**Widespread bathroom sink faucet with two handles and pop-up drain**

**Who and why**
- Bathroom renovators and small hotels who keep a three-hole basin and want a slim, modern faucet, sold complete with its drain.

**Volume and cost**
- 20,000 sets a year.
- Factory cost aim: 60 USD a set.

**Must fit**
- Three 35 mm deck holes in a row, the outer two 203 mm apart. Fired clay moves each outer hole up to 3 mm. Deck up to 29 mm thick.
- Basin outlet: 45 mm hole, 110 mm in front of the middle deck hole and 115 mm below the deck. Floor 38 to 51 mm thick, with a built-in overflow.
- 1 1/4 in (31.75 mm) trap, G1/2 supplies, standard M24x1 aerator inserts.

**Use**
- Water leaves at least 105 mm above the deck and 115 mm in front of the middle hole.
- Nothing stands higher than 165 mm, to clear a mirror shelf.
- Each handle goes from shut to full in under half a turn, stays where it is set, and keeps the same shut position for years.
- The drain is worked without a hand in the water, with no more than 22 N. The stopper opens at least 8 mm and comes out for cleaning without tools.
- A worn valve can be changed from above.
- No fixings visible from the front.

**Loads**
- 100 N sideways on a handle's tip.
- 150 N leaning on the spout's tip.
- 5 N·m twist against the end of a handle's travel.

**Water and rules**
- 5 to 70 °C, up to 8.6 bar; shut valves hold a 34.5 bar proof test.
- Flow no more than 4.5 L/min at 4.1 bar.
- Drinking-water parts lead-free to NSF 372.

**Design reasoning**

**Three holes that are never quite in place**

The outer holes can each be 3 mm out, so a rigid brass bridge between the valves would need sliding joints with 6 mm of total travel. I use three separate units, joined under the deck by two bought braided hoses, 470 mm long. The hoses carry pressure only while water runs.

The spout's shape follows from three limits. A gooseneck with 115 mm reach and its outlet at 105 mm needs a half circle of 57.5 mm radius. With half of a 16 mm tube on top it stands at 170.5 mm, over the 165 allowed, before the aerator has any length. So the spout is a flat bar, 33 x 21 mm, that rises, turns forward through 90 degrees and ends 145 mm high. The aerator's centre is 128 mm forward.

I cast the spout in brass CC754S in a gravity die, on its side, round a sand core. Bent tube would need a foot and a nose brazed on. The core gives 3.5 mm walls and is held by prints through the foot and the outlet. The M24x1 thread needs room for a tap: the thread ends 12.5 mm behind the sleeve's mouth and the bore's floor lies at 15.7. A flat gasket fills the bottom of that room, and its face, 6 mm behind the thread's mouth, is the seat a standard insert expects.

**Holding the spout, and letting a rod past it**

The drain control needs a way through the deck, and there is no fourth hole. It shares the middle one. A 32 mm shank fills the 35 mm hole, and a 5 mm slot in its back lets a 4 mm pull rod through. The spout screws onto the shank's M16x0.75 spigot and is backed off until a set screw in its back enters a keyway in line with the slot. Any slack from backing off, at most one 0.75 mm pitch, opens at the shank's shoulder, because the deck clamp pulls the spout down on its plate.

Leaning on the tip gives 150 N x 145.5 mm = 21.8 N·m. If the spigot's thread root (15.1 mm, with a 7 mm bore) takes it all, the stress is 21,800 / 321 = 68 MPa. To keep the 53 mm plate from tipping, the clamp must hold 150 x 119 / 26.5 = 670 N. Two M5 screws in the shank's nut press a steel washer and gasket up against the deck. The fitter spins the nut up by hand and tightens the clamp with a screwdriver.

**A shut position that does not wander**

A rubber-washer valve is cheap, but its shut position moves with wear: 0.3 mm on a 1.5 mm pitch is 72 degrees. Ceramic discs shut at a fixed angle, so I buy alumina discs and make the cartridge round them. Two 60 degree ports between radii 2 and 5.5 mm give 27 mm² when open. Shut, 30 degrees of land separate the ports, about 1 mm at the inner corners. The narrowest place is the hose end, 4.5 mm or 16 mm². At 4.5 L/min the water moves there at 4.7 m/s, a velocity head of 0.11 bar, so the bought regulator sets the flow.

The stem turns 90 degrees between two lugs in the housing. One set of pieces serves hot and cold: turning the seat disc over moves its ports 90 degrees against its keys, so the two handles open in opposite directions. That saves a second set of tools.

The valve body is forged in CW617N. With its side outlet it is over 42 mm across, so it comes up from below and hangs from a nut on top of the deck. The nut stops on the body's end, so deck thickness cannot change the 0.5 mm gap under the handle. Two M5 x 40 screws in the body's ears press up the washer and gasket.

Stem and housing are turned from bar. A 100 N push at the handle's tip, 61 mm above the deck, acts 74 mm above the stem's clip groove: 7,400 N·mm / 50.3 mm³ = 147 MPa. The spline run-out I estimate at up to 187 MPa. Hard-drawn bar yields at 250 MPa or more, so I ask for that temper.

The handles are zinc pressure die castings with 1.7 mm walls. Solid brass blades would cost more metal and more machining. Each snaps over an acetal insert screwed to the stem, so no screw shows.

**The drain**

A push-to-close stopper puts a hand in the water, so I use a lever. The pull rod carries a brass strap, which lifts the outer end of a 5 mm pivot rod 89.5 mm from its ball. The stopper stands on the inner end, 28 mm from the ball, under an 8 mm screw head. At the head's far edge, 32 mm out, 22 N at the rod still gives 22 x 89.5 / 32 = 62 N at the stopper, less friction. The lever swings 10.5 degrees each way. Its inner end moves (32 + 24) x tan 10.5° = 10.4 mm under the screw head; the stopper uses 9.5, and the rest lets it settle with its full weight on its seal. Rod, strap and lever outweigh the stopper about the ball and hold it open; friction in the ball's TPU seats must hold it shut, which is to be tested.

The drain body is cast round a core in CC754S. Its M39x1.5 thread runs 68 mm down; a 51 mm floor needs 67.7.

**Other processes**

Flange, plates and large nuts are forged and turned. Stopper, cap nut and top nut are turned in C360. Washers and strap are stamped, flat gaskets die cut, shaped seals compression moulded, and small plastic pieces injection moulded. Visible metal is nickel plated last. O-rings, screws, hoses, discs and the aerator's insert and washer are bought.

**Order of assembly**

1. Build the cartridges and screw them into the valve bodies.
2. Join shank, plate and spout, lock the set screw, fit gasket and aerator.
3. Clamp the spout in the deck, then the valves; add plates, inserts and handles with the valves shut, and connect the hoses.
4. Clamp the drain with sealant on its thread, fit lever and tailpiece, drop in the stopper, then fit strap and pull rod.

**Check against the brief**

- Deck holes and 29 mm deck: met. The valve screws still stand 3 mm out of their ears at 29.
- Trap, G1/2 and M24x1: met. Basin floor: at 51 mm only 0.3 mm of thread is spare, on an assumed gasket squeeze; measure that, or lengthen the thread.
- Outlet height 117 mm at its lowest edge, reach 128, total height 145: met.
- Travel 90 degrees of the 180 allowed: met. Shut position: fixed by the lugs; their wear over years needs a cycle test. Holding a setting by friction: to be tested.
- Flow: to be tested with the regulator fitted.
- Handle push: the stem holds; the acetal insert and its snap fit are to be tested.
- Leaning on the spout: 68 MPa of bending and 670 / 140 = 5 MPa of clamp pull in the spigot, where even soft CW617N yields at about 120 MPa: met there; the clamp is to be tested at a fitter's torque.
- 5 N·m twist: stem and lugs hold, with 97 MPa shear in the stem's 6.4 mm neck (limit 250 / √3 = 144) and 117 MPa bearing on the lugs (limit 250). Shutting the cold handle hard, or opening the hot one hard, can unscrew its cartridge, whose tightening torque, well over 5 N·m, is still to be set. The insert's splines are to be tested.
- 34.5 bar: the body holds, with 3.45 x 11 / (2 x 3.8) = 5 MPa hoop stress under the inlet's thread, against the same 120 MPa; discs and thrust washer to be tested.
- 5 to 70 °C at 8.6 bar: to be tested.
- Lead: missed. CW617N and CC754S contain lead. The drinking-water pieces must change to CW724R and CC768S before sale.
- Drain force, and closing by the stopper's own weight: to be tested. Lift 9.5 mm and lift-out stopper: met.
- Valve change from above: met; the 24 mm cartridge collar passes the nut's 24.5 mm hole.
- Hidden fixings: met.
- Cost: not costed; prices for 20,000 sets a year must be set against the 60 USD before release. Zinc handles, shared valve pieces and bought discs serve it.

Trade-offs remain. The hoses loop 87 mm behind the holes, toward the wall; the buyer has yet to say whether that room is there. Their ferrules sit 1 mm apart at the shank. The pull rod has only a low bent end as its grip. The 24 splines set a blade in 15 degree steps, so it can rest up to 7.5 degrees out of line. The spout may shrink and leave a void beside its foot socket; I will section the first castings there. Brushing and hard coat after the nickel still need a supplier.

design.py (build123d, millimetres) builds the pieces and their assembly, and ends with product, the parts list, where each made piece names the folder of its shop programs. Its other words: bodies: what moves as one, the first standing still; joins: how the copies of a body hold; joints: a tree, each at 0 in the pose drawn; holds_by: the pair that keeps a setting, or hand, or load; lifts_off: kept on by its weight, or free to be pulled out; flexible: thin and springy; stops: copies that meet at the end of a range; loops: pins that close a linkage; followers: pushed along until they touch; order: each copy with the way it comes from, and how far; show: about six seconds of the product at work; stands: false if it is held, hung or bolted down; mounted: what a wall, door or bench holds; along: threaded on before the wire is fixed; yearly: how many are made in a year; spec: the ratings, loads, sizes and flows of such a product. Part 1 of 2:

FILE: design.py
"""Widespread two-handle basin faucet with pop-up drain. Heights count from the deck's top, the drain's from its flange's underside."""
from math import copysign, cos, degrees, radians, sin, tan

from build123d import *


# Standard threads: major diameter, pitch
AERATOR_THREAD, AERATOR_GRIP, AERATOR_DEPTH = (24, 1), 4.5, 6  # M24x1 of EN 246: its length, and the washer seat's depth behind its mouth
G12, G38 = (20.955, 1.814), (16.662, 1.337)  # G1/2 and G3/8 of ISO 228
TAIL_THREAD = (31.75, 0.941)  # 1 1/4-27 tube thread, sealed with tape
M4, M5, HOSE_THREAD, SPIGOT_THREAD, SHANK_THREAD = (4, 0.7), (5, 0.8), (8, 0.75), (16, 0.75), (32, 1.5)
BODY_THREAD, PLATE_THREAD, DRAIN_THREAD, CAP_THREAD = (28, 1), (50, 1), (39, 1.5), (20, 1)
RELIEF, RELIEF_OVER, LEAD_IN, STOCK, FORGE_DRAFT = 1.5, 0.3, 0.7, 1, 3  # thread reliefs, seal bores and forgings

# Deck and plates
SPREAD = 203.2  # 8 in widespread basin
PLATE_D, PLATE_H, PLATE_EDGE, HUB_D, HUB_H = 53, 6.5, 0.4, 14, 1
DECK, HUB_BORE, PLATE_RECESS = 29, 10.2, 5
BASE_GROOVE = (42.6, 47.8, 1.6)  # O-ring 44x2: inside, outside, depth
HUB_SEAL, ROD_SEAL, SPOUT_SEAL = (12.4, 1.8), (7.2, 2.6), (20, 1.2)  # O-rings 10x1.5, 4x2 and 17x1.5: diameter, depth

# Spout and aerator
SPOUT_W, SPOUT_T, SPOUT_H, SPOUT_REACH = 33, 21, 145, 129
BEND_R, BELLY_R, EDGE_R = 20, 10, 1
AERATOR_Y, AERATOR_Z, AERATOR_TILT, AERATOR_D, AERATOR_PROUD = -128, 120, 7, 18, 2
FLATS_AF, FLATS_H = 22, 4
SLEEVE_H, SLEEVE_BORE, SLEEVE_SEAT_D, SLEEVE_SEAT, AERATOR_H = 12, 18.2, 21, 7, 11.5
OUTLET_D, OUTLET_CLEAR_D, OUTLET_RELIEF_D, OUTLET_SEAT = 16, 24.5, 24.2, 14
SLEEVE_PLAIN, OUTLET_CLEAR, OUTLET_TAP = SLEEVE_H - AERATOR_GRIP, OUTLET_SEAT - AERATOR_DEPTH, OUTLET_SEAT - RELIEF
OUTLET_GASKET, OUTLET_SQUEEZE, OUTLET_WALL = (24, 17, 2), 0.3, 2  # G3/4 flat gasket, captive in the relief; its face is the seat of EN 246
OUTLET_FLOOR = OUTLET_SEAT + OUTLET_GASKET[2] - OUTLET_SQUEEZE  # room for the tap to run on into the relief
WALL, WATERWAY_Z, CORED_D, CORE_PRINT = 3.5, 37, 12, 20
SOCKET_D, SOCKET_Z, SOCKET_TAP_Z, SOCKET_DRILL_Z, SET_SCREW_Z, SET_SCREW = 14, 35, 16, 25.5, 22, 5

# Shank
SHANK_END, SHANK_BORE, SHANK_BORE_Z, ROD_SLOT = -55, 7, -37, 5
NECK_D, NECK_Z, SPIGOT_D, SPIGOT_TOP = 14.8, (15, 25), 13.9, 33
KEYWAY_W, KEYWAY_L, KEYWAY_FLOOR = 4.1, 6.5, 5
SPIGOT_GROOVE_D, SPIGOT_GROOVE_Z = 11, (27.5, 30.2)  # O-ring 11x2
PORT_X, PORT_SEAL_D, PORT_SEAL, PORT_TAP, PORT_DEPTH = 6.5, 8.6, 2.5, 10.5, 30

# Deck clamps
WASHER_D, WASHER_T, GASKET_T, SHANK_HOLE, VALVE_HOLE = 50, 3, 2, 32.5, 29
SCREW_X, SHANK_SCREW, VALVE_SCREW, SQUEEZED = 21.5, 20, 40, 0.85
WASHER_Z = -DECK - SQUEEZED * GASKET_T - WASHER_T
SHANK_NUT_Z, SHANK_NUT_SIZE, NUT_AF, NUT_FLANGE, NUT_H = WASHER_Z - 2, (55, 46), 36, 6, 12

# Valve body and top nut
BODY_TOP, BODY_NECK_Z, BARREL_D, BARREL_Z, BELLY_Z = 4, -3, 28.5, -34.2, -59.5
INLET_Z, INLET_END, INLET_BORE = -64, -78, 11
EAR_Z, EAR_L, EAR_W, EAR_T = -40.5, 54, 11, 7.5
SIDE_Z, SIDE_D, SIDE_ROOT, SIDE_END, SIDE_BORE = -47, 21.5, 17.5, 28, 9
SEAT_Z, WELL_D, SEAL_BORE, TAP_BORE, CHAMBER_D, CHAMBER_Z = -53, 24.5, 21.8, 19, 22, (1.5, 12)
TOP_GROOVE, LOW_GROOVE = (31.4, 37.4, 1.8), (39.4, 46.6, 2.4)  # O-rings 32x2.5 and 40x3: inside, outside, depth
TOP_NUT_H, TOP_NUT_RELIEF, PIN_CIRCLE, PIN_HOLE = 4.8, 1.2, 43, (3, 1.5)

# Quarter-turn cartridge, heights from the body's seat
TURN, NOSE_D, NOSE_Z, CARTRIDGE_THREAD_Z, SEAL_NECK_D = 90, 18.6, 0.25, (14, 24), 18.6
COLLAR_D, COLLAR_Z, HEX_AF, HOUSING_TOP = 24, (28, 30.5), 17, 40
DISC_D, DISC_BORE, DISC_Z = 15.5, 15.7, (3.5, 6.5, 11)
GLAND_D, GLAND_Z, FOOT_BORE, FOOT_GRIP, FOOT_SQUEEZE, FOOT_EDGE = 17, 4, 12, 0.4, 0.8, 0.7
KEY_D, KEY_R, KEY_ANGLE, KEY_PLAY, KEY_END = 2.5, 7.2, 45, 0.15, DISC_Z[1] + 0.8
PORT_R, PORT_ANGLE, WINDOW_D, WINDOW_Z = (2, 5.5), 60, 5, 9
STOP_Z, STOP_R, STOP_CORNER, THRUST_BORE, THRUST_Z, STEM_BORE = (11.5, 16), 7.8, 1.6, 11.7, 18, 9
TONGUE_D, TONGUE_W, TONGUE_Z, THRUST_D, THRUST_T = 13.4, 4, (9, 15.5), 11.5, 0.5
STEM_D, STEM_GROOVE_D, STEM_GROOVE_W, STEM_GROOVES = 8.9, 6.6, 2, (22, 27)  # O-rings 6.5x1.5
CLIP_D, CLIP_W, CLIP_Z = 8, 1.1, HOUSING_TOP + 0.2  # DIN 6799
SPLINES, MODULE, SPLINE_Z, RUN_OUT_D, RUN_OUT = 24, 0.3, (68, 78), 6.4, 6  # 24-spline tap stem
PILOT_D, PILOT_Z, RAMP, STEM_TAP, STEM_DRILL = 7.9, 56, 4, 7.5, 9
SPLINE_D = MODULE * (SPLINES + 2)

# Handle
HANDLE_W, HANDLE_T, HANDLE_Z, HANDLE_H, HANDLE_EDGE = 44, 13.5, 8, 53, 0.6
HANDLE_DRAFT = 0.5
HANDLE_WALL, CORE_DRAFT, INSERT_BAND = 1.7, 0.8, 5
INSERT_T, INSERT_H, INSERT_WALL, INSERT_FLOOR, INSERT_NECK_D, INSERT_NECK, HANDLE_SCREW = 10.5, 19, 0.9, 1.8, 10, 3.5, 8
BEAD, BEAD_Z, BEAD_L, BEAD_X, CATCH, CATCH_Z = 0.3, (0.8, 2.6, 3.4), 2.5, 12, 0.5, (1, 3.5)  # four beads: about 95 N on, 55 N off
INSERT_W = HANDLE_W - HANDLE_T + INSERT_T

# Hoses
HOSE_D, HOSE_BORE, FERRULE_D, FERRULE_L, HOSE_END_BORE = 10, 6, 12, 14, 4.5
NIPPLE_L, NIPPLE_AF, NIPPLE_HEX, NIPPLE_NECK_D = 9, 10, 6, 6.2
UNION_L, UNION_AF, UNION_HEX, HOSE_WASHER_D, HOSE_WASHER = 6.5, 19, 7, 14.8, 1.7
HOSE_BEND, HOSE_BACK, HOSE_LOW, HOSE_KNEE, HOSE_RISE = 32, 82, -224, (42, 31), -100

# Pop-up drain for a 1 1/4 in trap and a basin with overflow, 38 to 51 thick at its 45 mm hole
DRAIN_Y, DRAIN_Z, BASIN = -110, -115, 44
FLANGE_D, FLANGE_H, FLANGE_NECK_D, FLANGE_END, THROAT_D, THROAT_Z, FLANGE_RELIEF = 60, 2.5, 42, -16, 32, (-4, -3), 2.5
DRAIN_TOP, DRAIN_THREAD_END, DRAIN_END, DRAIN_D, DRAIN_BORE = THROAT_Z[0], -68, -113, 38, 32
OVERFLOW_D, OVERFLOW_Z, TAIL_BORE, TAIL_WALL, TAIL_L, TAIL_IN, TAIL_SEAT = 12, -25, 29, 1.5, 75, 8, 10
DRAIN_WASHER_D, DRAIN_WASHER_T, DRAIN_HOLE, FLANGE_GASKET_HOLE = 58, 1, 39.5, 40.5
CONE_D, CONE_HOLE, CONE_RIM, CONE_H, CONE_SET = (54, 41), 36.8, 2.5, 8.5, 5.5  # CONE_SET: what stands out below the basin when tight
DRAIN_NUT_D, DRAIN_NUT_AF, DRAIN_NUT_FLANGE, DRAIN_NUT_H = 58, 46, 2.5, 8.5
BASIN_Z = -SQUEEZED * GASKET_T - BASIN
DRAIN_NUT_Z = BASIN_Z - CONE_SET - DRAIN_WASHER_T

# Pivot and stopper
PIVOT_Y, PIVOT_Z, BOSS_D, BOSS_ROOT, BOSS_END, BOSS_BORE, BOSS_HOLE = 28, -87, 24, 23, 32, 16.1, 12
BALL_D, BALL_FLAT, GATE_FLAT, SEAT_D, SEAT_SPAN, SEAT_HOLE, SEAT_GRIP = 12.5, 5.4, 6.1, 16, (1, 5), 9, 0.25
CAP_D, CAP_L, CAP_T, CAP_HOLE, CAP_NOSE_D, CAP_NOSE = 24, 8, 1.5, 7.5, 14, 10
PIVOT_ROD_D, PIVOT_ROD_ENDS, SWING, LIFT = 5, (-35, 140), 10.5, 9.5
CAP_MOUTH = 2 * (SEAT_SPAN[1] + CAP_NOSE) * tan(radians(SWING)) + PIVOT_ROD_D / cos(radians(SWING))
STOPPER_D, STOPPER_H, STOPPER_GROOVE_D, STOPPER_GROOVE, LIP_D, LIP_Z = 37, 4, 25, 3.2, 28, -4.7
SKIRT_D, SKIRT_T, SKIRT_HOLE = 35.4, 0.8, 24.2
STOPPER_SHUT, STOPPER_BOSS_D, STOPPER_END, STOPPER_TAP, STOPPER_DRILL = 0.2, 9, -22, 11, 14
GUIDE_D, GUIDE_H, GUIDE_HOLE, GUIDE_DRAFT, FIN_T, FIN_END_D, FIN_RAMP = 31, 44, 5.2, 0.5, 1.8, 23, 7
HEIGHT_SCREW, M5_AF, M5_HEAD, M5_NUT = 70, 8, 3.5, 4.7

# Pull rod, whose bent end is its grip, and strap
ROD_D, ROD_Y, ROD_TOP, ROD_END, ROD_BEND, ROD_GRIP, ROD_HOLE = 4, 13, 18, -190, 6, 8, 4.2
STRAP_W, STRAP_T, STRAP_R, STRAP_JOG, STRAP_HEAD, STRAP_L, STRAP_SCREW = 12, 2, 2, 5.5, 18, 122, 8
STRAP_HOLE, STRAP_PITCH, STRAP_MARGIN, STRAP_COLLAR = 5.6, 12, 8, 1.8
STRAP_HOLES = [STRAP_MARGIN - STRAP_L + k * STRAP_PITCH for k in range(5)]
ARM = ROD_Y - STRAP_JOG - DRAIN_Y - PIVOT_Y
STROKE = 2 * ARM * tan(radians(SWING))

OUTLET = Pos(0, AERATOR_Y, AERATOR_Z) * Rot(-AERATOR_TILT, 0, 0)
UP, TO_BACK = (Align.CENTER, Align.CENTER, Align.MIN), Rot(-90, 0, 0)
SIDE, BOSS = Pos(0, 0, SIDE_Z) * TO_BACK, Pos(0, 0, PIVOT_Z) * TO_BACK


def section(*points):
    """Half section of a round piece through (diameter, z); a third number chamfers that corner."""
    path = [Vector(p[0] / 2, 0, p[1]) for p in points]
    corners = []
    for k, p in enumerate(points):
        sides = (path[k - 1], path[(k + 1) % len(path)])
        corners += [path[k] + (s - path[k]).normalized() * p[2] for s in sides] if len(p) > 2 else [path[k]]
    return Face(Wire.make_polygon(corners))


def barrel(d, z0, z1, mode=Mode.ADD):
    with Locations((0, 0, min(z0, z1))):
        Cylinder(d / 2, abs(z1 - z0), align=UP, mode=mode)


def bore(d, z0, z1):
    barrel(d, z0, z1, Mode.SUBTRACT)


def drilled(d, z0, z1):
    """A blind hole from z0 that ends in a 140 degree point."""
    point = d / 2 * tan(radians(20)) * (1 if z1 > z0 else -1)
    return Solid.revolve(section((0, z0), (d, z0), (d, z1), (0, z1 + point)), 360, Axis.Z)


def lead_in(d, z, way, wider=LEAD_IN):
    """A 30 degree mouth at z for an O-ring to enter the bore d, which runs on along way."""
    end = z + way * wider / 2 / tan(radians(30))
    add(Solid.revolve(section((0, z), (d + wider, z), (d, end), (0, end)), 360, Axis.Z), mode=Mode.SUBTRACT)


def groove(root, outside, z0, z1):
    revolve(section((root, z0), (outside, z0), (outside, z1), (root, z1)), mode=Mode.SUBTRACT)


def turn_end(end, *points, place=Pos()):
    """Takes the stock off a forged or cast end: its face at end, and all outside the (diameter, z) that follow."""
    root, far = points[-1][1], end + copysign(10, end - points[-1][1])
    revolve(place * section((0, end), *points, (2 * PLATE_D, root), (2 * PLATE_D, far), (0, far)), Axis.Z.located(place), mode=Mode.SUBTRACT)


def minor(thread):
    return thread[0] - thread[1]


def make_ring(outside, inside, height):
    with BuildPart() as ring:
        barrel(outside, 0, height)
        bore(inside, 0, height)
    return ring.part


def spout_section(inset=0):
    with BuildSketch() as d:
        Rectangle(SPOUT_W - 2 * inset, SPOUT_T - 2 * inset)
        fillet(d.vertices().group_by(Axis.Y)[0], BELLY_R - inset)
        fillet(d.vertices().group_by(Axis.Y)[-1], EDGE_R + inset / 2)
    return d.face()


def spout_bar(outline, foot):
    """The outline carried up from foot, round the bend and about the nose."""
    level = SPOUT_H - SPOUT_T / 2
    with BuildPart() as bar:
        with BuildLine(Plane.YZ) as spine:
            FilletPolyline((0, foot), (0, level), (-SPOUT_REACH, level), radius=BEND_R + SPOUT_T / 2)
        sweep(Pos(0, 0, foot) * outline, spine.wire())
        half = split(Pos(0, -SPOUT_REACH, level) * Rot(90, 0, 0) * outline, Plane.YZ, mode=Mode.PRIVATE)
        revolve(half.face(), Axis((0, -SPOUT_REACH, 0), (0, 0, -1)), 180)
    return bar.part


def spout_core():
    """The waterway, with its prints through foot and outlet"""
    waterway = spout_bar(spout_section(WALL), WATERWAY_Z)
    with BuildPart() as boss:
        barrel(SPOUT_W, 0, OUTLET_FLOOR + OUTLET_WALL)
        fillet(boss.edges().sort_by(Axis.Z)[-1], 2.5)
    with BuildPart() as core:
        add(waterway)
        add(OUTLET * boss.part, mode=Mode.SUBTRACT)
        fillet(core.edges(Select.NEW), 1.5)
        fillet(core.faces().sort_by(Axis.Z)[0].edges(), 2)
        with Locations(OUTLET):
            barrel(OUTLET_D, SLEEVE_SEAT - CORE_PRINT, OUTLET_FLOOR + OUTLET_WALL + 1)
        barrel(CORED_D, PLATE_H - CORE_PRINT, WATERWAY_Z + 1)
    return core.part


def make_spout():
    with BuildPart() as spout:
        add(spout_bar(spout_section(), PLATE_H))
        add(spout_core(), mode=Mode.SUBTRACT)
        bore(SOCKET_D, 0, SOCKET_Z)
        bore(minor(SPIGOT_THREAD), 0, SOCKET_DRILL_Z)
        lead_in(SOCKET_D, SOCKET_DRILL_Z, 1, minor(SPIGOT_THREAD) - SOCKET_D)
        bore(SPIGOT_THREAD[0], 0, SOCKET_TAP_Z)
        with Locations(OUTLET):
            bore(minor(AERATOR_THREAD), 0, OUTLET_FLOOR)
            bore(AERATOR_THREAD[0], 0, OUTLET_TAP)
            bore(OUTLET_RELIEF_D, OUTLET_TAP, OUTLET_FLOOR)
            bore(OUTLET_CLEAR_D, 0, OUTLET_CLEAR)
        with Locations(Pos(0, 0, SET_SCREW_Z) * TO_BACK):
            bore(M4[0], 0, SPOUT_T)
    return spout.part


def make_aerator_sleeve():
    d = AERATOR_THREAD[0]
    with BuildPart() as sleeve:
        revolve(section((SLEEVE_BORE, 0), (d, 0, 0.3), (d, SLEEVE_H, 0.6), (SLEEVE_BORE, SLEEVE_H)))
        bore(SLEEVE_SEAT_D, SLEEVE_SEAT, SLEEVE_H)
        with GridLocations(FLATS_AF + 4, 0, 2, 1):
            Box(4, d, FLATS_H, align=UP, mode=Mode.SUBTRACT)
    return sleeve.part


def make_aerator_insert():
    with BuildPart() as insert:
        revolve(section((0, -AERATOR_PROUD), (AERATOR_D, -AERATOR_PROUD, 0.4), (AERATOR_D, AERATOR_H), (0, AERATOR_H)))
        barrel(SLEEVE_SEAT_D - 0.2, SLEEVE_SEAT, AERATOR_H)
        with Locations((0, 0), *PolarLocations(5.5, 6).locations):  # screens and flow regulator
            bore(4.2, -AERATOR_PROUD, AERATOR_H)
    return insert.part


def make_spout_plate():
    with BuildPart() as plate:
        revolve(section((0, 0), (PLATE_D, 0), (PLATE_D, PLATE_H, PLATE_EDGE), (0, PLATE_H)))
        groove(*BASE_GROOVE[:2], 0, BASE_GROOVE[2])
        bore(SPIGOT_THREAD[0] + 0.2, 0, PLATE_H)
        bore(SPOUT_SEAL[0], PLATE_H - SPOUT_SEAL[1], PLATE_H)
        with Locations((0, ROD_Y)):
            bore(ROD_HOLE, 0, PLATE_H)
            bore(ROD_SEAL[0], 0, ROD_SEAL[1])
    return plate.part


def make_shank():
    """The spout screws on the spigot and is backed off until its set screw enters the keyway, in line with the rod slot."""
    d, spigot = SHANK_THREAD[0], SPIGOT_THREAD[0]
    with BuildPart() as shank:
        revolve(section((0, SHANK_END), (d, SHANK_END, 1), (d, 0, 1), (spigot, 0), (spigot, NECK_Z[0] - 0.8),
                        (NECK_D, NECK_Z[0]), (NECK_D, NECK_Z[1] - 0.8), (SPIGOT_D, NECK_Z[1]), (SPIGOT_D, SPIGOT_TOP, 0.6), (0, SPIGOT_TOP)))
        with BuildSketch(Plane.XZ.offset(-KEYWAY_FLOOR)), Locations((0, SET_SCREW_Z)):
            SlotOverall(KEYWAY_L, KEYWAY_W, rotation=90)
        extrude(amount=-NECK_D, mode=Mode.SUBTRACT)
        groove(SPIGOT_GROOVE_D, d, *SPIGOT_GROOVE_Z)
        add(drilled(SHANK_BORE, SPIGOT_TOP, SHANK_BORE_Z), mode=Mode.SUBTRACT)
        with Locations((-PORT_X, 0, SHANK_END), (PORT_X, 0, SHANK_END)):
            add(drilled(minor(HOSE_THREAD), 0, PORT_DEPTH), mode=Mode.SUBTRACT)
            bore(HOSE_THREAD[0], 0, PORT_TAP)
            bore(PORT_SEAL_D, 0, PORT_SEAL)
            lead_in(PORT_SEAL_D, 0, 1)
        with Locations((0, ROD_Y + ROD_SLOT / 2, SHANK_END)):
            Box(ROD_SLOT, 2 * ROD_SLOT, -SHANK_END, align=UP, mode=Mode.SUBTRACT)
    return shank.part


def nut_forging(outline, flange, across, height):
    """A flanged hexagon, hanging from z = 0."""
    with BuildPart() as nut:
        extrude(outline, flange, dir=(0, 0, -1), taper=FORGE_DRAFT)
        with BuildSketch(Plane.XY.offset(-flange)):
            RegularPolygon(across / 2, 6, major_radius=False, rotation=30)
            fillet(vertices(), 3)
        extrude(amount=flange - height, taper=FORGE_DRAFT)
        fillet(nut.faces().sort_by(Axis.Z)[0].edges(), 1)
        fillet(nut.faces().filter_by(Plane.XY).sort_by(Axis.Z)[1].inner_wires()[0].edges(), 2)
    return nut.part


def shank_nut_outline():
    return SlotOverall(*SHANK_NUT_SIZE, mode=Mode.PRIVATE).face()


def make_shank_nut():
    forging = nut_forging(shank_nut_outline(), NUT_FLANGE, NUT_AF, NUT_H)
    with BuildPart() as nut:
        add(forging)
        bore(SHANK_THREAD[0], 0, -NUT_H)
        with GridLocations(2 * SCREW_X, 0, 2, 1):
            bore(M5[0], 0, -NUT_H)
    return nut.part


def valve_forging():
    d, inlet, top, end = BARREL_D + 2 * STOCK, G12[0] + 2 * STOCK, BODY_TOP + STOCK, INLET_END - STOCK
    with BuildPart() as forging:
        revolve(section((0, end - 1.5), (inlet, end), (inlet, INLET_Z + 1), (d, BELLY_Z), (d, top), (0, top + 2)))
        fillet(forging.edges().filter_by(GeomType.CIRCLE), 1.5)
        with BuildSketch(Plane.XZ), Locations((0, EAR_Z)):
            RectangleRounded(EAR_L, EAR_T, 2.5)
        ears = extrude(amount=EAR_W / 2, both=True, taper=FORGE_DRAFT, mode=Mode.PRIVATE)
        add(ears.fillet(2, ears.faces().filter_by(Plane.XZ).edges()))
        with BuildSketch(Plane.XZ), Locations((0, SIDE_Z)):
            Circle(SIDE_D / 2)
        extrude(amount=-SIDE_END - STOCK, taper=FORGE_DRAFT)
        skin = forging.faces().filter_by(GeomType.CYLINDER).sort_by(SortBy.AREA)[-1]
        fillet([e for w in skin.inner_wires() for e in w.edges()] + forging.faces().sort_by(Axis.Y)[-1].edges(), 1.5)
    return forging.part

def make_valve_body():
    with BuildPart() as body:
        add(valve_forging())
        turn_end(BODY_TOP, (BODY_THREAD[0], BODY_TOP, 0.6), (BODY_THREAD[0], BODY_NECK_Z), (BARREL_D, BODY_NECK_Z - 1), (BARREL_D, BARREL_Z))
        turn_end(INLET_END, (G12[0], INLET_END, 1.2), (G12[0], INLET_Z))
        turn_end(SIDE_END, (G38[0], SIDE_END, 0.9), (G38[0], SIDE_ROOT), place=SIDE)
        bore(INLET_BORE, INLET_END, SEAT_Z)
        with Locations((0, 0, SEAT_Z)):
            bore(WELL_D, COLLAR_Z[0], BODY_TOP - SEAT_Z)
            bore(SEAL_BORE, CARTRIDGE_THREAD_Z[1], COLLAR_Z[0])
            lead_in(SEAL_BORE, COLLAR_Z[0], -1)
            bore(G12[0], CHAMBER_Z[1], CARTRIDGE_THREAD_Z[1])
            bore(CHAMBER_D, *CHAMBER_Z)
            bore(TAP_BORE, 0, CHAMBER_Z[0])
        with Locations(SIDE):
            bore(SIDE_BORE, 0, SIDE_END)
        with GridLocations(2 * SCREW_X, 0, 2, 1):
            bore(M5[0], EAR_Z - EAR_T, EAR_Z + EAR_T)
    return body.part


def make_top_nut():
    """Screwed down until its lip meets the body's top, which sets the gap under the handle. Two blind holes take a pin spanner."""
    d = PLATE_THREAD[0]
    with BuildPart() as nut:
        revolve(section((WELL_D, 0), (d, 0, 0.3), (d, TOP_NUT_H, 0.6), (WELL_D, TOP_NUT_H)))
        bore(BODY_THREAD[0], 0, BODY_TOP)
        bore(BODY_THREAD[0] + RELIEF_OVER, BODY_TOP - TOP_NUT_RELIEF, BODY_TOP)
        groove(*TOP_GROOVE[:2], TOP_NUT_H - TOP_GROOVE[2], TOP_NUT_H)
        groove(*LOW_GROOVE[:2], 0, LOW_GROOVE[2])
        with PolarLocations(PIN_CIRCLE / 2, 2):
            bore(PIN_HOLE[0], TOP_NUT_H - PIN_HOLE[1], TOP_NUT_H)
    return nut.part


def make_handle_plate():
    top = PLATE_H + HUB_H
    with BuildPart() as plate:
        revolve(section((0, 0), (PLATE_D, 0), (PLATE_D, PLATE_H, PLATE_EDGE), (HUB_D, PLATE_H), (HUB_D, top, 0.2), (0, top)))
        bore(PLATE_THREAD[0], 0, PLATE_RECESS)
        bore(PLATE_THREAD[0] + RELIEF_OVER, PLATE_RECESS - RELIEF, PLATE_RECESS)
        bore(HUB_BORE, 0, top)
        bore(HUB_SEAL[0], top - HUB_SEAL[1], top)
    return plate.part


def stop_pocket():
    """What the stem's tongue sweeps in a quarter turn; the two lugs left over are its stops."""
    with BuildSketch() as pocket:
        Circle(STOP_R)
        with PolarLocations(0, 2), Locations((-TONGUE_W / 2, TONGUE_W / 2)):
            Rectangle(STOP_R, STOP_R, align=(Align.MAX, Align.MIN), mode=Mode.SUBTRACT)
        fillet([v for v in pocket.vertices() if Vector(v).length > STOP_R - 0.1 and abs(v.Y) > 0.1], STOP_CORNER)
        Circle(THRUST_BORE / 2)
    return pocket.face()


def make_cartridge_housing():
    """The nose backs the foot seal all round. The key pockets end above the seat disc, so that the seal presses the discs together."""
    low, high = CARTRIDGE_THREAD_Z
    with BuildPart() as housing:
        revolve(section((0, NOSE_Z), (NOSE_D, NOSE_Z, 0.2), (NOSE_D, low), (G12[0], low + 1.5), (G12[0], COLLAR_Z[0]), (COLLAR_D, COLLAR_Z[0]),
                        (COLLAR_D, COLLAR_Z[1]), (0, COLLAR_Z[1])))
        groove(SEAL_NECK_D, COLLAR_D, high + 1, COLLAR_Z[0])
        with BuildSketch(Plane.XY.offset(COLLAR_Z[1])):
            RegularPolygon(HEX_AF / 2, 6, major_radius=False)
        extrude(amount=HOUSING_TOP - COLLAR_Z[1])
        bore(GLAND_D, NOSE_Z, GLAND_Z)
        bore(DISC_BORE, NOSE_Z, STOP_Z[0])
        bore(THRUST_BORE, NOSE_Z, THRUST_Z)
        bore(STEM_BORE, NOSE_Z, HOUSING_TOP)
        lead_in(STEM_BORE, THRUST_Z, 1)
        extrude(stop_pocket(), STOP_Z[1], mode=Mode.SUBTRACT)
        with PolarLocations(KEY_R, 2, KEY_ANGLE):
            bore(KEY_D, NOSE_Z, KEY_END)
        with PolarLocations(0, 4), Locations(Pos(0, 0, WINDOW_Z) * Rot(0, 90, 0)):
            bore(WINDOW_D, 0, NOSE_D)
    return housing.part


def spline_outline(z, play=0, depth=1.25):
    pitch = MODULE * SPLINES / 2
    flank = [(pitch - depth * MODULE, 4.6), (pitch, 3.75), (pitch + MODULE, 1.6)]  # radius, half angle of the tooth
    flank = [(r + play, a + degrees(play / r)) for r, a in flank]
    tooth = [(r, -a) for r, a in flank] + flank[::-1]
    return Face(Wire.make_polygon([Vector(r, 0, z).rotate(Axis.Z, a + 360 * k / SPLINES) for k in range(SPLINES) for r, a in tooth]))


def make_stem():
    """Of hard-drawn bar. The plain pilot under the splines fits the insert closely and takes a side push on the handle."""
    under, neck, top = THRUST_Z - THRUST_T, SPLINE_Z[0] - RUN_OUT, SPLINE_Z[1]
    with BuildPart() as stem:
        revolve(section((0, TONGUE_Z[0]), (TONGUE_D, TONGUE_Z[0]), (TONGUE_D, TONGUE_Z[1]), (THRUST_D, TONGUE_Z[1]), (THRUST_D, under), (STEM_D, under),
                        (STEM_D, PILOT_Z - 1), (PILOT_D, PILOT_Z), (PILOT_D, neck), (RUN_OUT_D, neck + RAMP), (RUN_OUT_D, SPLINE_Z[0]), (0, SPLINE_Z[0])))
        extrude(spline_outline(SPLINE_Z[0]), top - SPLINE_Z[0])
        add(drilled(minor(M4), top, top - STEM_DRILL), mode=Mode.SUBTRACT)
        bore(M4[0], top - STEM_TAP, top)
        for z in STEM_GROOVES:
            groove(STEM_GROOVE_D, STEM_D, z, z + STEM_GROOVE_W)
        groove(CLIP_D, STEM_D, CLIP_Z, CLIP_Z + CLIP_W)
        with GridLocations(0, TONGUE_W + TONGUE_D, 1, 2):
            Box(TONGUE_D, TONGUE_D, STOP_Z[1], align=UP, mode=Mode.SUBTRACT)
    return stem.part


def cut_ports(outer, angle, z0, z1):
    for turn in (angle, angle + 180):
        revolve(Rot(0, 0, turn - PORT_ANGLE / 2) * section((2 * PORT_R[0], z0), (2 * outer, z0), (2 * outer, z1), (2 * PORT_R[0], z1)),
                revolution_arc=PORT_ANGLE, mode=Mode.SUBTRACT)


def make_seat_disc():
    half = (DISC_Z[1] - DISC_Z[0]) / 2
    with BuildPart() as disc:
        barrel(DISC_D, -half, half)
        with PolarLocations(KEY_R, 2, KEY_ANGLE):
            barrel(KEY_D - KEY_PLAY, -half, half)
        cut_ports(PORT_R[1], 0, -half, half)
    return disc.part


def make_turning_disc():
    with BuildPart() as disc:
        barrel(DISC_D, *DISC_Z[1:])
        cut_ports(DISC_D, TURN, *DISC_Z[1:])
        with Locations((0, 0, TONGUE_Z[0])):
            Box(DISC_D, TONGUE_W + 0.1, DISC_D, align=UP, mode=Mode.SUBTRACT)
    return disc.part


def make_foot_seal():
    """Tight in the housing's nose, it keeps the discs in while the cartridge is out of the valve."""
    d, height = GLAND_D + FOOT_GRIP, DISC_Z[0] + FOOT_SQUEEZE
    with BuildPart() as ring:
        revolve(section((FOOT_BORE, 0), (d, 0, FOOT_EDGE), (d, height, FOOT_EDGE), (FOOT_BORE, height)))
    return ring.part


def blade(inset, draft, height):
    with BuildPart() as body:
        with BuildSketch():
            SlotOverall(HANDLE_W - 2 * inset, HANDLE_T - 2 * inset)
        extrude(amount=height, taper=draft)
        fillet(body.faces().sort_by(Axis.Z)[-1].edges(), HANDLE_EDGE + inset / 2)
    return body.part


def handle_casting():
    return blade(0, HANDLE_DRAFT, HANDLE_H) - blade(HANDLE_WALL, CORE_DRAFT, HANDLE_H - HANDLE_WALL)


def make_handle():
    with BuildPart() as handle:
        add(handle_casting())
        with BuildSketch():
            SlotOverall(INSERT_W, INSERT_T)
        extrude(amount=INSERT_BAND, mode=Mode.SUBTRACT)
        with BuildSketch(Plane.XY.offset(CATCH_Z[0])):
            SlotOverall(INSERT_W + 2 * CATCH, INSERT_T + 2 * CATCH)
        extrude(amount=CATCH_Z[1] - CATCH_Z[0], mode=Mode.SUBTRACT)
    return handle.part


def make_handle_insert():
    """Screwed down on the stem's splines; its thin skirt gives way as the handle snaps over the beads."""
    spline_foot, spline_top = (z + SEAT_Z - HANDLE_Z for z in SPLINE_Z)
    width, thick = (size - 2 * HANDLE_WALL - 0.1 for size in (HANDLE_W, HANDLE_T))
    band, floor = INSERT_T / 2, INSERT_H - INSERT_FLOOR
    with BuildPart() as insert:
        with BuildSketch():
            SlotOverall(INSERT_W, INSERT_T)
        extrude(amount=INSERT_BAND)
        chamfer(insert.faces().sort_by(Axis.Z)[-1].edges(), 0.15)
        with BuildSketch():
            SlotOverall(width, thick)
        extrude(amount=INSERT_H, taper=CORE_DRAFT)
        with BuildSketch():
            SlotOverall(width - 2 * INSERT_WALL, thick - 2 * INSERT_WALL)
            Rectangle(INSERT_T, INSERT_T, mode=Mode.SUBTRACT)
            fillet(vertices().filter_by_position(Axis.X, -INSERT_T, INSERT_T), 1.2)
        extrude(amount=floor, taper=CORE_DRAFT, mode=Mode.SUBTRACT)
        fillet(insert.edges().filter_by_position(Axis.Z, floor - 0.01, floor + 0.01).filter_by(Plane.XY), 0.6)
        with BuildSketch(Plane.YZ.offset(-BEAD_X), Plane.YZ.offset(BEAD_X)):
            Polygon((band, BEAD_Z[0]), (band + BEAD, BEAD_Z[1]), (band, BEAD_Z[2]), align=None)
            mirror(about=Plane.YZ)
        extrude(amount=BEAD_L / 2, both=True)
        revolve(section((0, -INSERT_NECK), (INSERT_NECK_D, -INSERT_NECK, 0.5), (INSERT_NECK_D, 0), (0, 0)))
        revolve(section((0, -INSERT_NECK), (PILOT_D + 0.2, -INSERT_NECK), (SPLINE_D + 0.12, spline_foot), (0, spline_foot)), mode=Mode.SUBTRACT)
        loft([spline_outline(spline_foot, 0.05, 0.8), spline_outline(spline_top, -0.03, 0.8)], ruled=True, mode=Mode.SUBTRACT)
        bore(M4[0] + 0.5, 0, INSERT_H)
    return insert.part


def hose_end(start):
    """Ferrule crimped over a barb, from start outward."""
    barrel(FERRULE_D, start - 2, start + FERRULE_L)
    groove(HOSE_BORE, HOSE_D, start, start + FERRULE_L)
    bore(HOSE_END_BORE, -NIPPLE_L, start + FERRULE_L)


def make_hose_nipple():
    with BuildPart() as nipple:
        with BuildSketch():
            RegularPolygon(NIPPLE_AF / 2, 6, major_radius=False, rotation=30)
        extrude(amount=NIPPLE_HEX - 2)
        barrel(HOSE_THREAD[0], -NIPPLE_L, -PORT_SEAL)
        barrel(NIPPLE_NECK_D, -PORT_SEAL, 0)
        hose_end(NIPPLE_HEX)
    return nipple.part


def make_hose_nut():
    with BuildPart() as nut:  # union nut and its liner as one
        with BuildSketch(Plane.XY.offset(-UNION_L)):
            RegularPolygon(UNION_AF / 2, 6, major_radius=False)
        extrude(amount=UNION_L + UNION_HEX - 2)
        bore(G38[0], -UNION_L, 0)
        bore(HOSE_WASHER_D, 0, HOSE_WASHER)
        hose_end(UNION_HEX)
    return nut.part


def make_hose(side):
    """470 long over its ends; side is -1 for hot, 1 for cold."""
    start = Vector(side * SPREAD / 2, SIDE_END + UNION_HEX, SIDE_Z)
    end = Vector(side * PORT_X, 0, SHANK_END - NIPPLE_HEX)
    with BuildPart() as hose:
        with BuildLine() as run:
            FilletPolyline(start, (start.X, HOSE_BACK, start.Z), (start.X, HOSE_BACK, HOSE_LOW), (side * HOSE_KNEE[0], HOSE_KNEE[1], HOSE_LOW),
                           (end.X, 0, HOSE_RISE), end, radius=HOSE_BEND)
        with BuildSketch(Plane(start, z_dir=(0, 1, 0))):
            Circle(HOSE_D / 2)
            Circle(HOSE_BORE / 2, mode=Mode.SUBTRACT)
        sweep(path=run.wire())
    return hose.part


def make_pull_rod():
    with BuildPart() as rod:
        with BuildLine(Plane.YZ) as run:
            FilletPolyline((0, ROD_END), (0, ROD_TOP), (ROD_BEND + ROD_GRIP, ROD_TOP), radius=ROD_BEND)
        with BuildSketch(Plane.XY.offset(ROD_END)):
            Circle(ROD_D / 2)
        sweep(path=run.wire())
        chamfer(rod.faces().filter_by(GeomType.PLANE).edges(), 0.5)
    return rod.part


def make_strap():
    with BuildPart() as strap:
        with BuildSketch(Plane.YZ):
            with BuildLine():
                FilletPolyline((-STRAP_JOG, -STRAP_L), (-STRAP_JOG, -STRAP_HEAD), (STRAP_JOG, -STRAP_HEAD), (STRAP_JOG, 0), (-STRAP_JOG, 0),
                               radius=STRAP_R + STRAP_T / 2)
            trace(line_width=STRAP_T)
        extrude(amount=STRAP_W / 2, both=True)
        bore(ROD_HOLE, -STRAP_HEAD - STRAP_T, STRAP_T)
        with Locations(Pos(0, 0, -STRAP_HEAD / 2) * TO_BACK):
            barrel(M4[0] + STRAP_T, STRAP_JOG, STRAP_JOG + STRAP_T / 2 + STRAP_COLLAR)
            bore(M4[0], 0, STRAP_W)
        with Locations(*[Pos(0, 0, z) * Rot(90, 0, 0) for z in STRAP_HOLES]):
            bore(STRAP_HOLE, 0, STRAP_W)
    return strap.part


def make_spring_clip():
    with BuildPart() as clip:  # its legs spring apart and bite on the rod; drawn parallel
        with BuildSketch(Plane.XZ):
            with BuildLine():
                FilletPolyline((-5, -4), (11, -4), (11, 4), (-5, 4), radius=3.5)
            trace(line_width=0.4)
        extrude(amount=5, both=True)
        bore(PIVOT_ROD_D, -5, 5)
    return clip.part


def make_drain_flange():
    mouth = THROAT_D + 2 * (FLANGE_H - THROAT_Z[1])
    with BuildPart() as flange:
        revolve(section((THROAT_D, FLANGE_END), (FLANGE_NECK_D, FLANGE_END, 0.5), (FLANGE_NECK_D, 0), (FLANGE_D, 0), (FLANGE_D, 1),
                        (mouth + 6, FLANGE_H), (mouth, FLANGE_H), (THROAT_D, THROAT_Z[1])))
        bore(DRAIN_THREAD[0], FLANGE_END, THROAT_Z[0])
        bore(DRAIN_THREAD[0] + RELIEF_OVER, THROAT_Z[0] - FLANGE_RELIEF, THROAT_Z[0])
    return flange.part


def drain_casting():
    d, top, end = DRAIN_THREAD[0] + 3 * STOCK, DRAIN_TOP + STOCK, DRAIN_END - STOCK
    with BuildPart() as casting:
        revolve(section((0, end - 2), (DRAIN_D, end), (DRAIN_D, DRAIN_THREAD_END - 3), (d, DRAIN_THREAD_END + 1), (d, top), (0, top + 2)))
        with BuildSketch(Plane.XZ), Locations((0, PIVOT_Z)):
            Circle(BOSS_D / 2)
        extrude(amount=-BOSS_END - STOCK, taper=2)
        fillet([e for f in casting.faces().filter_by(GeomType.CYLINDER) for w in f.inner_wires() for e in w.edges()], 2.5)
    return casting.part


def drain_core():
    low, neck, high = DRAIN_END - CORE_PRINT, DRAIN_END + TAIL_SEAT + 2, DRAIN_TOP + CORE_PRINT
    with BuildPart() as core:
        revolve(section((0, low), (TAIL_BORE, low), (TAIL_BORE, neck), (DRAIN_BORE, neck + 4), (DRAIN_BORE, high), (0, high)))
    return core.part


def make_drain_body():
    d = DRAIN_THREAD[0]
    with BuildPart() as body:
        add(drain_casting())
        add(drain_core(), mode=Mode.SUBTRACT)
        turn_end(DRAIN_TOP, (d, DRAIN_TOP, 1), (d, DRAIN_THREAD_END - 3))
        bore(d, DRAIN_END - CORE_PRINT, DRAIN_END)
        bore(TAIL_THREAD[0], DRAIN_END, DRAIN_END + TAIL_SEAT)
        bore(TAIL_THREAD[0] + RELIEF_OVER, DRAIN_END + TAIL_IN, DRAIN_END + TAIL_SEAT)
        turn_end(BOSS_END, (CAP_THREAD[0], BOSS_END, 0.6), (CAP_THREAD[0], BOSS_ROOT), place=BOSS)
        with Locations(BOSS):
            bore(BOSS_BORE, PIVOT_Y - SEAT_SPAN[1], BOSS_END)
            bore(BOSS_HOLE, 0, BOSS_END)
        with Locations(Pos(0, 0, OVERFLOW_Z) * TO_BACK):
            bore(OVERFLOW_D, -d, d)
    return body.part


def make_drain_gasket():
    """Its hole is under the thread's root, and the basin's hole wedges its cone into the thread. Fitted with thread sealant."""
    with BuildPart() as gasket:
        revolve(section((CONE_HOLE, 0), (CONE_D[0], 0), (CONE_D[0], CONE_RIM), (CONE_D[1], CONE_H), (CONE_HOLE, CONE_H)))
    return gasket.part


def drain_nut_outline():
    return Circle(DRAIN_NUT_D / 2, mode=Mode.PRIVATE).face()


def make_drain_nut():
    forging = nut_forging(drain_nut_outline(), DRAIN_NUT_FLANGE, DRAIN_NUT_AF, DRAIN_NUT_H)
    with BuildPart() as nut:
        add(forging)
        bore(DRAIN_THREAD[0], 0, -DRAIN_NUT_H)
    return nut.part


def make_tailpiece():
    return make_ring(TAIL_THREAD[0], TAIL_THREAD[0] - 2 * TAIL_WALL, TAIL_L)


def make_pivot_rod():
    with BuildPart() as rod:
        barrel(PIVOT_ROD_D, *PIVOT_ROD_ENDS)
        chamfer(rod.edges().filter_by(GeomType.CIRCLE), 0.5)
    return rod.part


def make_pivot_ball():
    with BuildPart() as ball:
        Sphere(BALL_D / 2)
        Box(2 * GATE_FLAT, 2 * BALL_D, 2 * BALL_FLAT, mode=Mode.INTERSECT)
        bore(PIVOT_ROD_D, -BALL_D, BALL_D)
    return ball.part


def make_ball_seat():
    low, high = SEAT_SPAN
    with BuildPart() as seat:
        revolve(section((SEAT_HOLE, low), (SEAT_D, low), (SEAT_D - 0.15, high), (SEAT_HOLE, high)))
        with Locations((0, 0, -SEAT_GRIP)):
            Sphere(BALL_D / 2, mode=Mode.SUBTRACT)
    return seat.part


def make_cap_nut():
    """Knurled outside. At both ends of its swing the pivot rod lies along the flared bore of the nose."""
    with BuildPart() as cap:
        revolve(section((CAP_HOLE, CAP_T), (CAP_MOUTH, CAP_NOSE), (CAP_NOSE_D, CAP_NOSE, 0.3), (CAP_NOSE_D, CAP_T), (CAP_D, CAP_T, 0.5),
                        (CAP_D, CAP_T - CAP_L, 0.5), (CAP_HOLE, CAP_T - CAP_L)))
        bore(CAP_THREAD[0], -CAP_L, 0)
        bore(CAP_THREAD[0] + RELIEF_OVER, -RELIEF, 0)
    return cap.part

def make_stopper():
    with BuildPart() as stopper:
        revolve(section((0, STOPPER_END), (STOPPER_BOSS_D, STOPPER_END, 0.3), (STOPPER_BOSS_D, LIP_Z), (LIP_D, LIP_Z), (LIP_D, 0), (STOPPER_D, 0),
                        (STOPPER_D, STOPPER_H - 2), (STOPPER_D / 2, STOPPER_H), (0, STOPPER_H)))
        groove(STOPPER_GROOVE_D, STOPPER_D, -STOPPER_GROOVE, 0)
        add(drilled(minor(M5), STOPPER_END, STOPPER_END + STOPPER_DRILL), mode=Mode.SUBTRACT)
        bore(M5[0], STOPPER_END, STOPPER_END + STOPPER_TAP)
    return stopper.part


def make_stopper_seal():
    """Stretched into the stopper's groove. The stopper's weight bends its thin skirt on the flange's cone, and the water above presses it down."""
    with BuildPart() as ring:
        barrel(LIP_D, -STOPPER_GROOVE / 2, STOPPER_GROOVE / 2)
        barrel(SKIRT_D, -SKIRT_T / 2, SKIRT_T / 2)
        bore(SKIRT_HOLE, -STOPPER_GROOVE, STOPPER_GROOVE)
    return ring.part


def make_stopper_guide():
    """Both ends of its fins are ramps, which ride over the overflow ports."""
    with BuildPart() as guide:
        with BuildSketch(Plane.XY.offset(FIN_RAMP)) as cross:
            Circle(STOPPER_BOSS_D / 2)
            with PolarLocations(0, 2, angular_range=180):
                Rectangle(GUIDE_D, FIN_T)
            fillet(vertices().filter_by(lambda v: Vector(v).length < STOPPER_BOSS_D), 0.8)
        for length in (GUIDE_H - FIN_RAMP, -FIN_RAMP):
            extrude(cross.sketch, length, taper=GUIDE_DRAFT)
        revolve(section((GUIDE_HOLE + 0.8, 0), (FIN_END_D, 0), (GUIDE_D + 0.1, FIN_RAMP), (GUIDE_D + 0.1, GUIDE_H - FIN_RAMP), (FIN_END_D, GUIDE_H),
                        (GUIDE_HOLE, GUIDE_H)), mode=Mode.INTERSECT)
    return guide.part


def make_o_ring(inside, cord):
    return Torus((inside + cord) / 2, cord / 2)


def make_pan_screw(d, length):
    with BuildPart() as screw:
        revolve(section((0, -length), (d, -length, 0.12 * d), (d, 0), (1.9 * d, 0), (1.9 * d, 0.75 * d, 0.35 * d), (0, 0.75 * d)))
    return screw.part


def make_set_screw():
    with BuildPart() as screw:
        revolve(section((0, -SET_SCREW), (M4[0], -SET_SCREW, 0.5), (M4[0], 0), (0, 0)))
        with BuildSketch():
            RegularPolygon(1, 6, major_radius=False)
        extrude(amount=-2, mode=Mode.SUBTRACT)
    return screw.part


def make_height_screw():
    with BuildPart() as screw:
        with BuildSketch():
            RegularPolygon(M5_AF / 2, 6, major_radius=False)
        extrude(amount=M5_HEAD)
        barrel(M5[0], -HEIGHT_SCREW, 0)
    return screw.part


def make_lock_nut():
    with BuildPart() as nut:
        with BuildSketch():
            RegularPolygon(M5_AF / 2, 6, major_radius=False)
            Circle(M5[0] / 2, mode=Mode.SUBTRACT)
        extrude(amount=M5_NUT)
    return nut.part


def make_e_clip():
    with BuildPart() as clip:
        barrel(2 * CLIP_D, 0, 1)
        bore(CLIP_D, 0, CLIP_W)
        with Locations((CLIP_D, 0)):
            Box(2 * CLIP_D, 7, 4, mode=Mode.SUBTRACT)
    return clip.part


# Places: the tailpiece's end stands at z = 0
TOP = TAIL_L - TAIL_SEAT - DRAIN_END - DRAIN_Z
deck, flip = Pos(0, 0, TOP), Rot(180, 0, 0)
valves = [deck * Pos(side * SPREAD / 2, 0) for side in (-1, 1)]
seats = [v * Pos(0, 0, SEAT_Z) for v in valves]
housings = [seats[0], seats[1] * Rot(0, 0, -TURN)]  # the cold stem rests on its other stop
ports = [deck * Pos(side * PORT_X, 0, SHANK_END) * flip for side in (-1, 1)]
outlets = [v * Pos(0, SIDE_END, SIDE_Z) * TO_BACK for v in valves]
drain = deck * Pos(0, DRAIN_Y, DRAIN_Z)
pivot = drain * Pos(0, PIVOT_Y, PIVOT_Z)
lever = pivot * Rot(-90 - SWING, 0, 0)
link = pivot * Pos(0, ARM, -STROKE / 2)
strap = link * Pos(0, STRAP_JOG, -STRAP_HOLES[2])
stopper = drain * Pos(0, 0, STOPPER_SHUT + LIFT)
screw_foot = drain * Pos(0, 0, PIVOT_Z + (PIVOT_Y + M5_AF / 2) * tan(radians(SWING)) + PIVOT_ROD_D / 2 / cos(radians(SWING)))

if __name__ == "__main__":
    def copies(piece, places, offset=Pos()):
        return [place * offset * piece for place in places]

    def at(z):
        return Pos(0, 0, z)

    screws = [Pos(side * SCREW_X, 0) for side in (-1, 1)]
    assembly = Compound(children=[
        deck * make_spout(),  # Spout-1
        deck * OUTLET * make_aerator_sleeve(),  # Aerator sleeve-1
        deck * OUTLET * make_aerator_insert(),  # Aerator insert-1
        deck * OUTLET * at(AERATOR_H) * make_ring(SLEEVE_SEAT_D, OUTLET_D, 3),  # Aerator washer-1
        deck * OUTLET * at(OUTLET_SEAT) * make_ring(*OUTLET_GASKET),  # Outlet gasket-1
        deck * make_spout_plate(),  # Spout plate-1
        deck * at(1) * make_o_ring(44, 2),  # Base O-ring-1
        deck * Pos(0, ROD_Y, ROD_SEAL[1] / 2) * make_o_ring(4, 2),  # Rod O-ring-1
        deck * at(PLATE_H - SPOUT_SEAL[1] / 2) * make_o_ring(17, 1.5),  # Spout O-ring-1
        deck * make_shank(),  # Shank-1
        deck * at(sum(SPIGOT_GROOVE_Z) / 2) * make_o_ring(11, 2),  # Spigot O-ring-1
        deck * Pos(0, KEYWAY_FLOOR, SET_SCREW_Z) * TO_BACK * at(SET_SCREW) * make_set_screw(),  # Set screw-1
        deck * at(-DECK - GASKET_T) * make_ring(WASHER_D, SHANK_HOLE, GASKET_T),  # Shank gasket-1
        deck * at(WASHER_Z) * make_ring(WASHER_D, SHANK_HOLE, WASHER_T),  # Shank washer-1
        deck * at(SHANK_NUT_Z) * make_shank_nut(),  # Shank nut-1
        *copies(make_pan_screw(M5[0], SHANK_SCREW), [deck * s for s in screws], at(WASHER_Z - SHANK_SCREW) * flip),  # Shank screw
        *copies(make_valve_body(), valves),  # Valve body
        *copies(make_ring(WASHER_D, VALVE_HOLE, GASKET_T), valves, at(-DECK - GASKET_T)),  # Valve gasket
        *copies(make_ring(WASHER_D, VALVE_HOLE, WASHER_T), valves, at(WASHER_Z)),  # Valve washer
        *copies(make_pan_screw(M5[0], VALVE_SCREW), [v * s for v in valves for s in screws], at(WASHER_Z - VALVE_SCREW) * flip),  # Valve screw
        *copies(make_top_nut(), valves),  # Top nut
        *copies(make_o_ring(40, 3), valves, at(1.5)),  # Deck O-ring
        *copies(make_o_ring(32, 2.5), valves, at(TOP_NUT_H - TOP_GROOVE[2] + 1)),  # Plate O-ring
        *copies(make_handle_plate(), valves),  # Handle plate
        *copies(make_o_ring(10, 1.5), valves, at(PLATE_H + HUB_H - HUB_SEAL[1] / 2)),  # Hub O-ring
        *copies(make_cartridge_housing(), housings),  # Cartridge housing
        *copies(make_o_ring(18, 2), seats, at(COLLAR_Z[0] - 1.5)),  # Cartridge O-ring
        *copies(make_foot_seal(), seats, at(-FOOT_SQUEEZE / 2)),  # Foot seal
        *copies(make_seat_disc(), [s * at(sum(DISC_Z[:2]) / 2) * way for s, way in zip(seats, (Rot(), flip))]),  # Seat disc
        *copies(make_turning_disc(), seats),  # Turning disc
        *copies(make_stem(), seats),  # Stem
        *copies(make_ring(THRUST_D, STEM_BORE, THRUST_T), seats, at(THRUST_Z - THRUST_T)),  # Thrust washer
        *copies(make_o_ring(6.5, 1.5), [s * at(z + STEM_GROOVE_W / 2) for s in seats for z in STEM_GROOVES]),  # Stem O-ring
        *copies(make_e_clip(), seats, at(CLIP_Z)),  # Stem clip
        *copies(make_handle_insert(), valves, at(HANDLE_Z)),  # Handle insert
        *copies(make_pan_screw(M4[0], HANDLE_SCREW), valves, at(HANDLE_Z + INSERT_H)),  # Handle screw
        *copies(make_handle(), valves, at(HANDLE_Z)),  # Handle
        *copies(make_hose_nipple(), ports),  # Hose nipple
        *copies(make_o_ring(6, 1.5), ports, at(-PORT_SEAL / 2)),  # Nipple O-ring
        *copies(make_hose_nut(), outlets),  # Hose nut
        *copies(make_ring(HOSE_WASHER_D, SIDE_BORE, 2), outlets),  # Hose washer
        deck * make_hose(-1),  # Hot hose-1
        deck * make_hose(1),  # Cold hose-1
        deck * Pos(0, ROD_Y) * make_pull_rod(),  # Pull rod-1
        strap * make_strap(),  # Strap-1
        strap * Pos(0, ROD_D / 2 + STRAP_SCREW, -STRAP_HEAD / 2) * TO_BACK * make_pan_screw(M4[0], STRAP_SCREW),  # Strap screw-1
        lever * at(ARM / cos(radians(SWING))) * make_spring_clip(),  # Spring clip-1
        drain * make_drain_flange(),  # Drain flange-1
        drain * at(-GASKET_T) * make_ring(DRAIN_WASHER_D, FLANGE_GASKET_HOLE, GASKET_T),  # Flange gasket-1
        drain * make_drain_body(),  # Drain body-1
        drain * at(BASIN_Z - CONE_SET) * make_drain_gasket(),  # Drain gasket-1
        drain * at(DRAIN_NUT_Z) * make_ring(DRAIN_WASHER_D, DRAIN_HOLE, DRAIN_WASHER_T),  # Drain washer-1
        drain * at(DRAIN_NUT_Z) * make_drain_nut(),  # Drain nut-1
        drain * at(DRAIN_END + TAIL_SEAT - TAIL_L) * make_tailpiece(),  # Tailpiece-1
        lever * make_pivot_rod(),  # Pivot rod-1
        lever * make_pivot_ball(),  # Pivot ball-1
        *copies(make_ball_seat(), [pivot * TO_BACK * flip, pivot * TO_BACK]),  # Ball seat
        pivot * TO_BACK * at(SEAT_SPAN[1]) * make_cap_nut(),  # Cap nut-1
        stopper * make_stopper(),  # Stopper-1
        stopper * at(-STOPPER_GROOVE / 2) * make_stopper_seal(),  # Stopper seal-1
        stopper * at(STOPPER_END - M5_NUT - GUIDE_H) * Rot(0, 0, 45) * make_stopper_guide(),  # Stopper guide-1
        *copies(make_lock_nut(), [stopper * at(STOPPER_END - z) for z in (0, M5_NUT + GUIDE_H)], at(-M5_NUT)),  # Lock nut
        screw_foot * at(M5_HEAD) * flip * make_height_screw(),  # Height screw-1
    ])


def thread(size, start, end, male=False, place=Pos()):
    return {"male": male, "d": size[0], "pitch": size[1], "from": list((place * Pos(0, 0, start)).position), "to": list((place * Pos(0, 0, end)).position)}


def made(name, material, finish, *threads):
    return {name: {"folder": name.lower().replace(" ", "_"), "material": material, "finish": finish, "threads": list(threads)}}


def seal(name):
    return {"bought": name, "material": "rubber EPDM", "finish": "black rubber"}


def steel(name):
    return {"bought": name, "material": "stainless steel 304", "finish": "stainless steel"}


def put(*names, way=(0, 0, 1), travel=60, **more):
    return {"put": list(names), "from": list(way), "travel": travel, **more}


DOWN, BACK = (0, 0, -1), (0, 1, 0)
JET = (0, -sin(radians(AERATOR_TILT)), -cos(radians(AERATOR_TILT)))
ALONG = (0, cos(radians(SWING)), -sin(radians(SWING)))


def valve_steps(n):
    return [
        {"group": f"stem {n}", "steps": [put(f"Stem-{n}"), put(f"Thrust washer-{n}"), put(f"Stem O-ring-{2 * n - 1}"), put(f"Stem O-ring-{2 * n}")]},
        {"group": f"cartridge {n}", "steps": [
            put(f"Cartridge housing-{n}"), put(f"@stem {n}", way=DOWN, travel=80), put(f"Stem clip-{n}", way=(-1, 0, 0), travel=20),
            *[put(f"{name}-{n}", way=DOWN, travel=30) for name in ("Turning disc", "Seat disc", "Foot seal", "Cartridge O-ring")]]},
        {"group": f"valve {n}", "steps": [
            put(f"Valve body-{n}"), put(f"@cartridge {n}", travel=70), put(f"Valve washer-{n}"), put(f"Valve gasket-{n}"),
            put(f"Valve screw-{2 * n - 1}", f"Valve screw-{2 * n}", way=DOWN)]},
        put(f"@valve {n}", way=DOWN),
        *[put(f"{name}-{n}") for name in ("Deck O-ring", "Top nut", "Plate O-ring", "Handle plate", "Hub O-ring", "Handle insert", "Handle screw", "Handle")],
        put(f"Hose washer-{n}", way=BACK),
        {"group": f"hose {n}", "steps": [put(f"Hose nipple-{n}"), put(f"Nipple O-ring-{n}")]},
        # The hose comes crimped to both ends, and is bent into place as they are screwed on
        put(f"@hose {n}", way=DOWN), put(f"Hose nut-{n}", way=BACK), put(("Hot hose-1", "Cold hose-1")[n - 1], in_place="threaded"),
    ]


def turning(n):
    return [f"{name}-{n}" for name in ("Handle", "Handle screw", "Handle insert", "Stem", "Turning disc", "Stem clip")] + [f"Stem O-ring-{2 * n - k}" for k in (0, 1)]
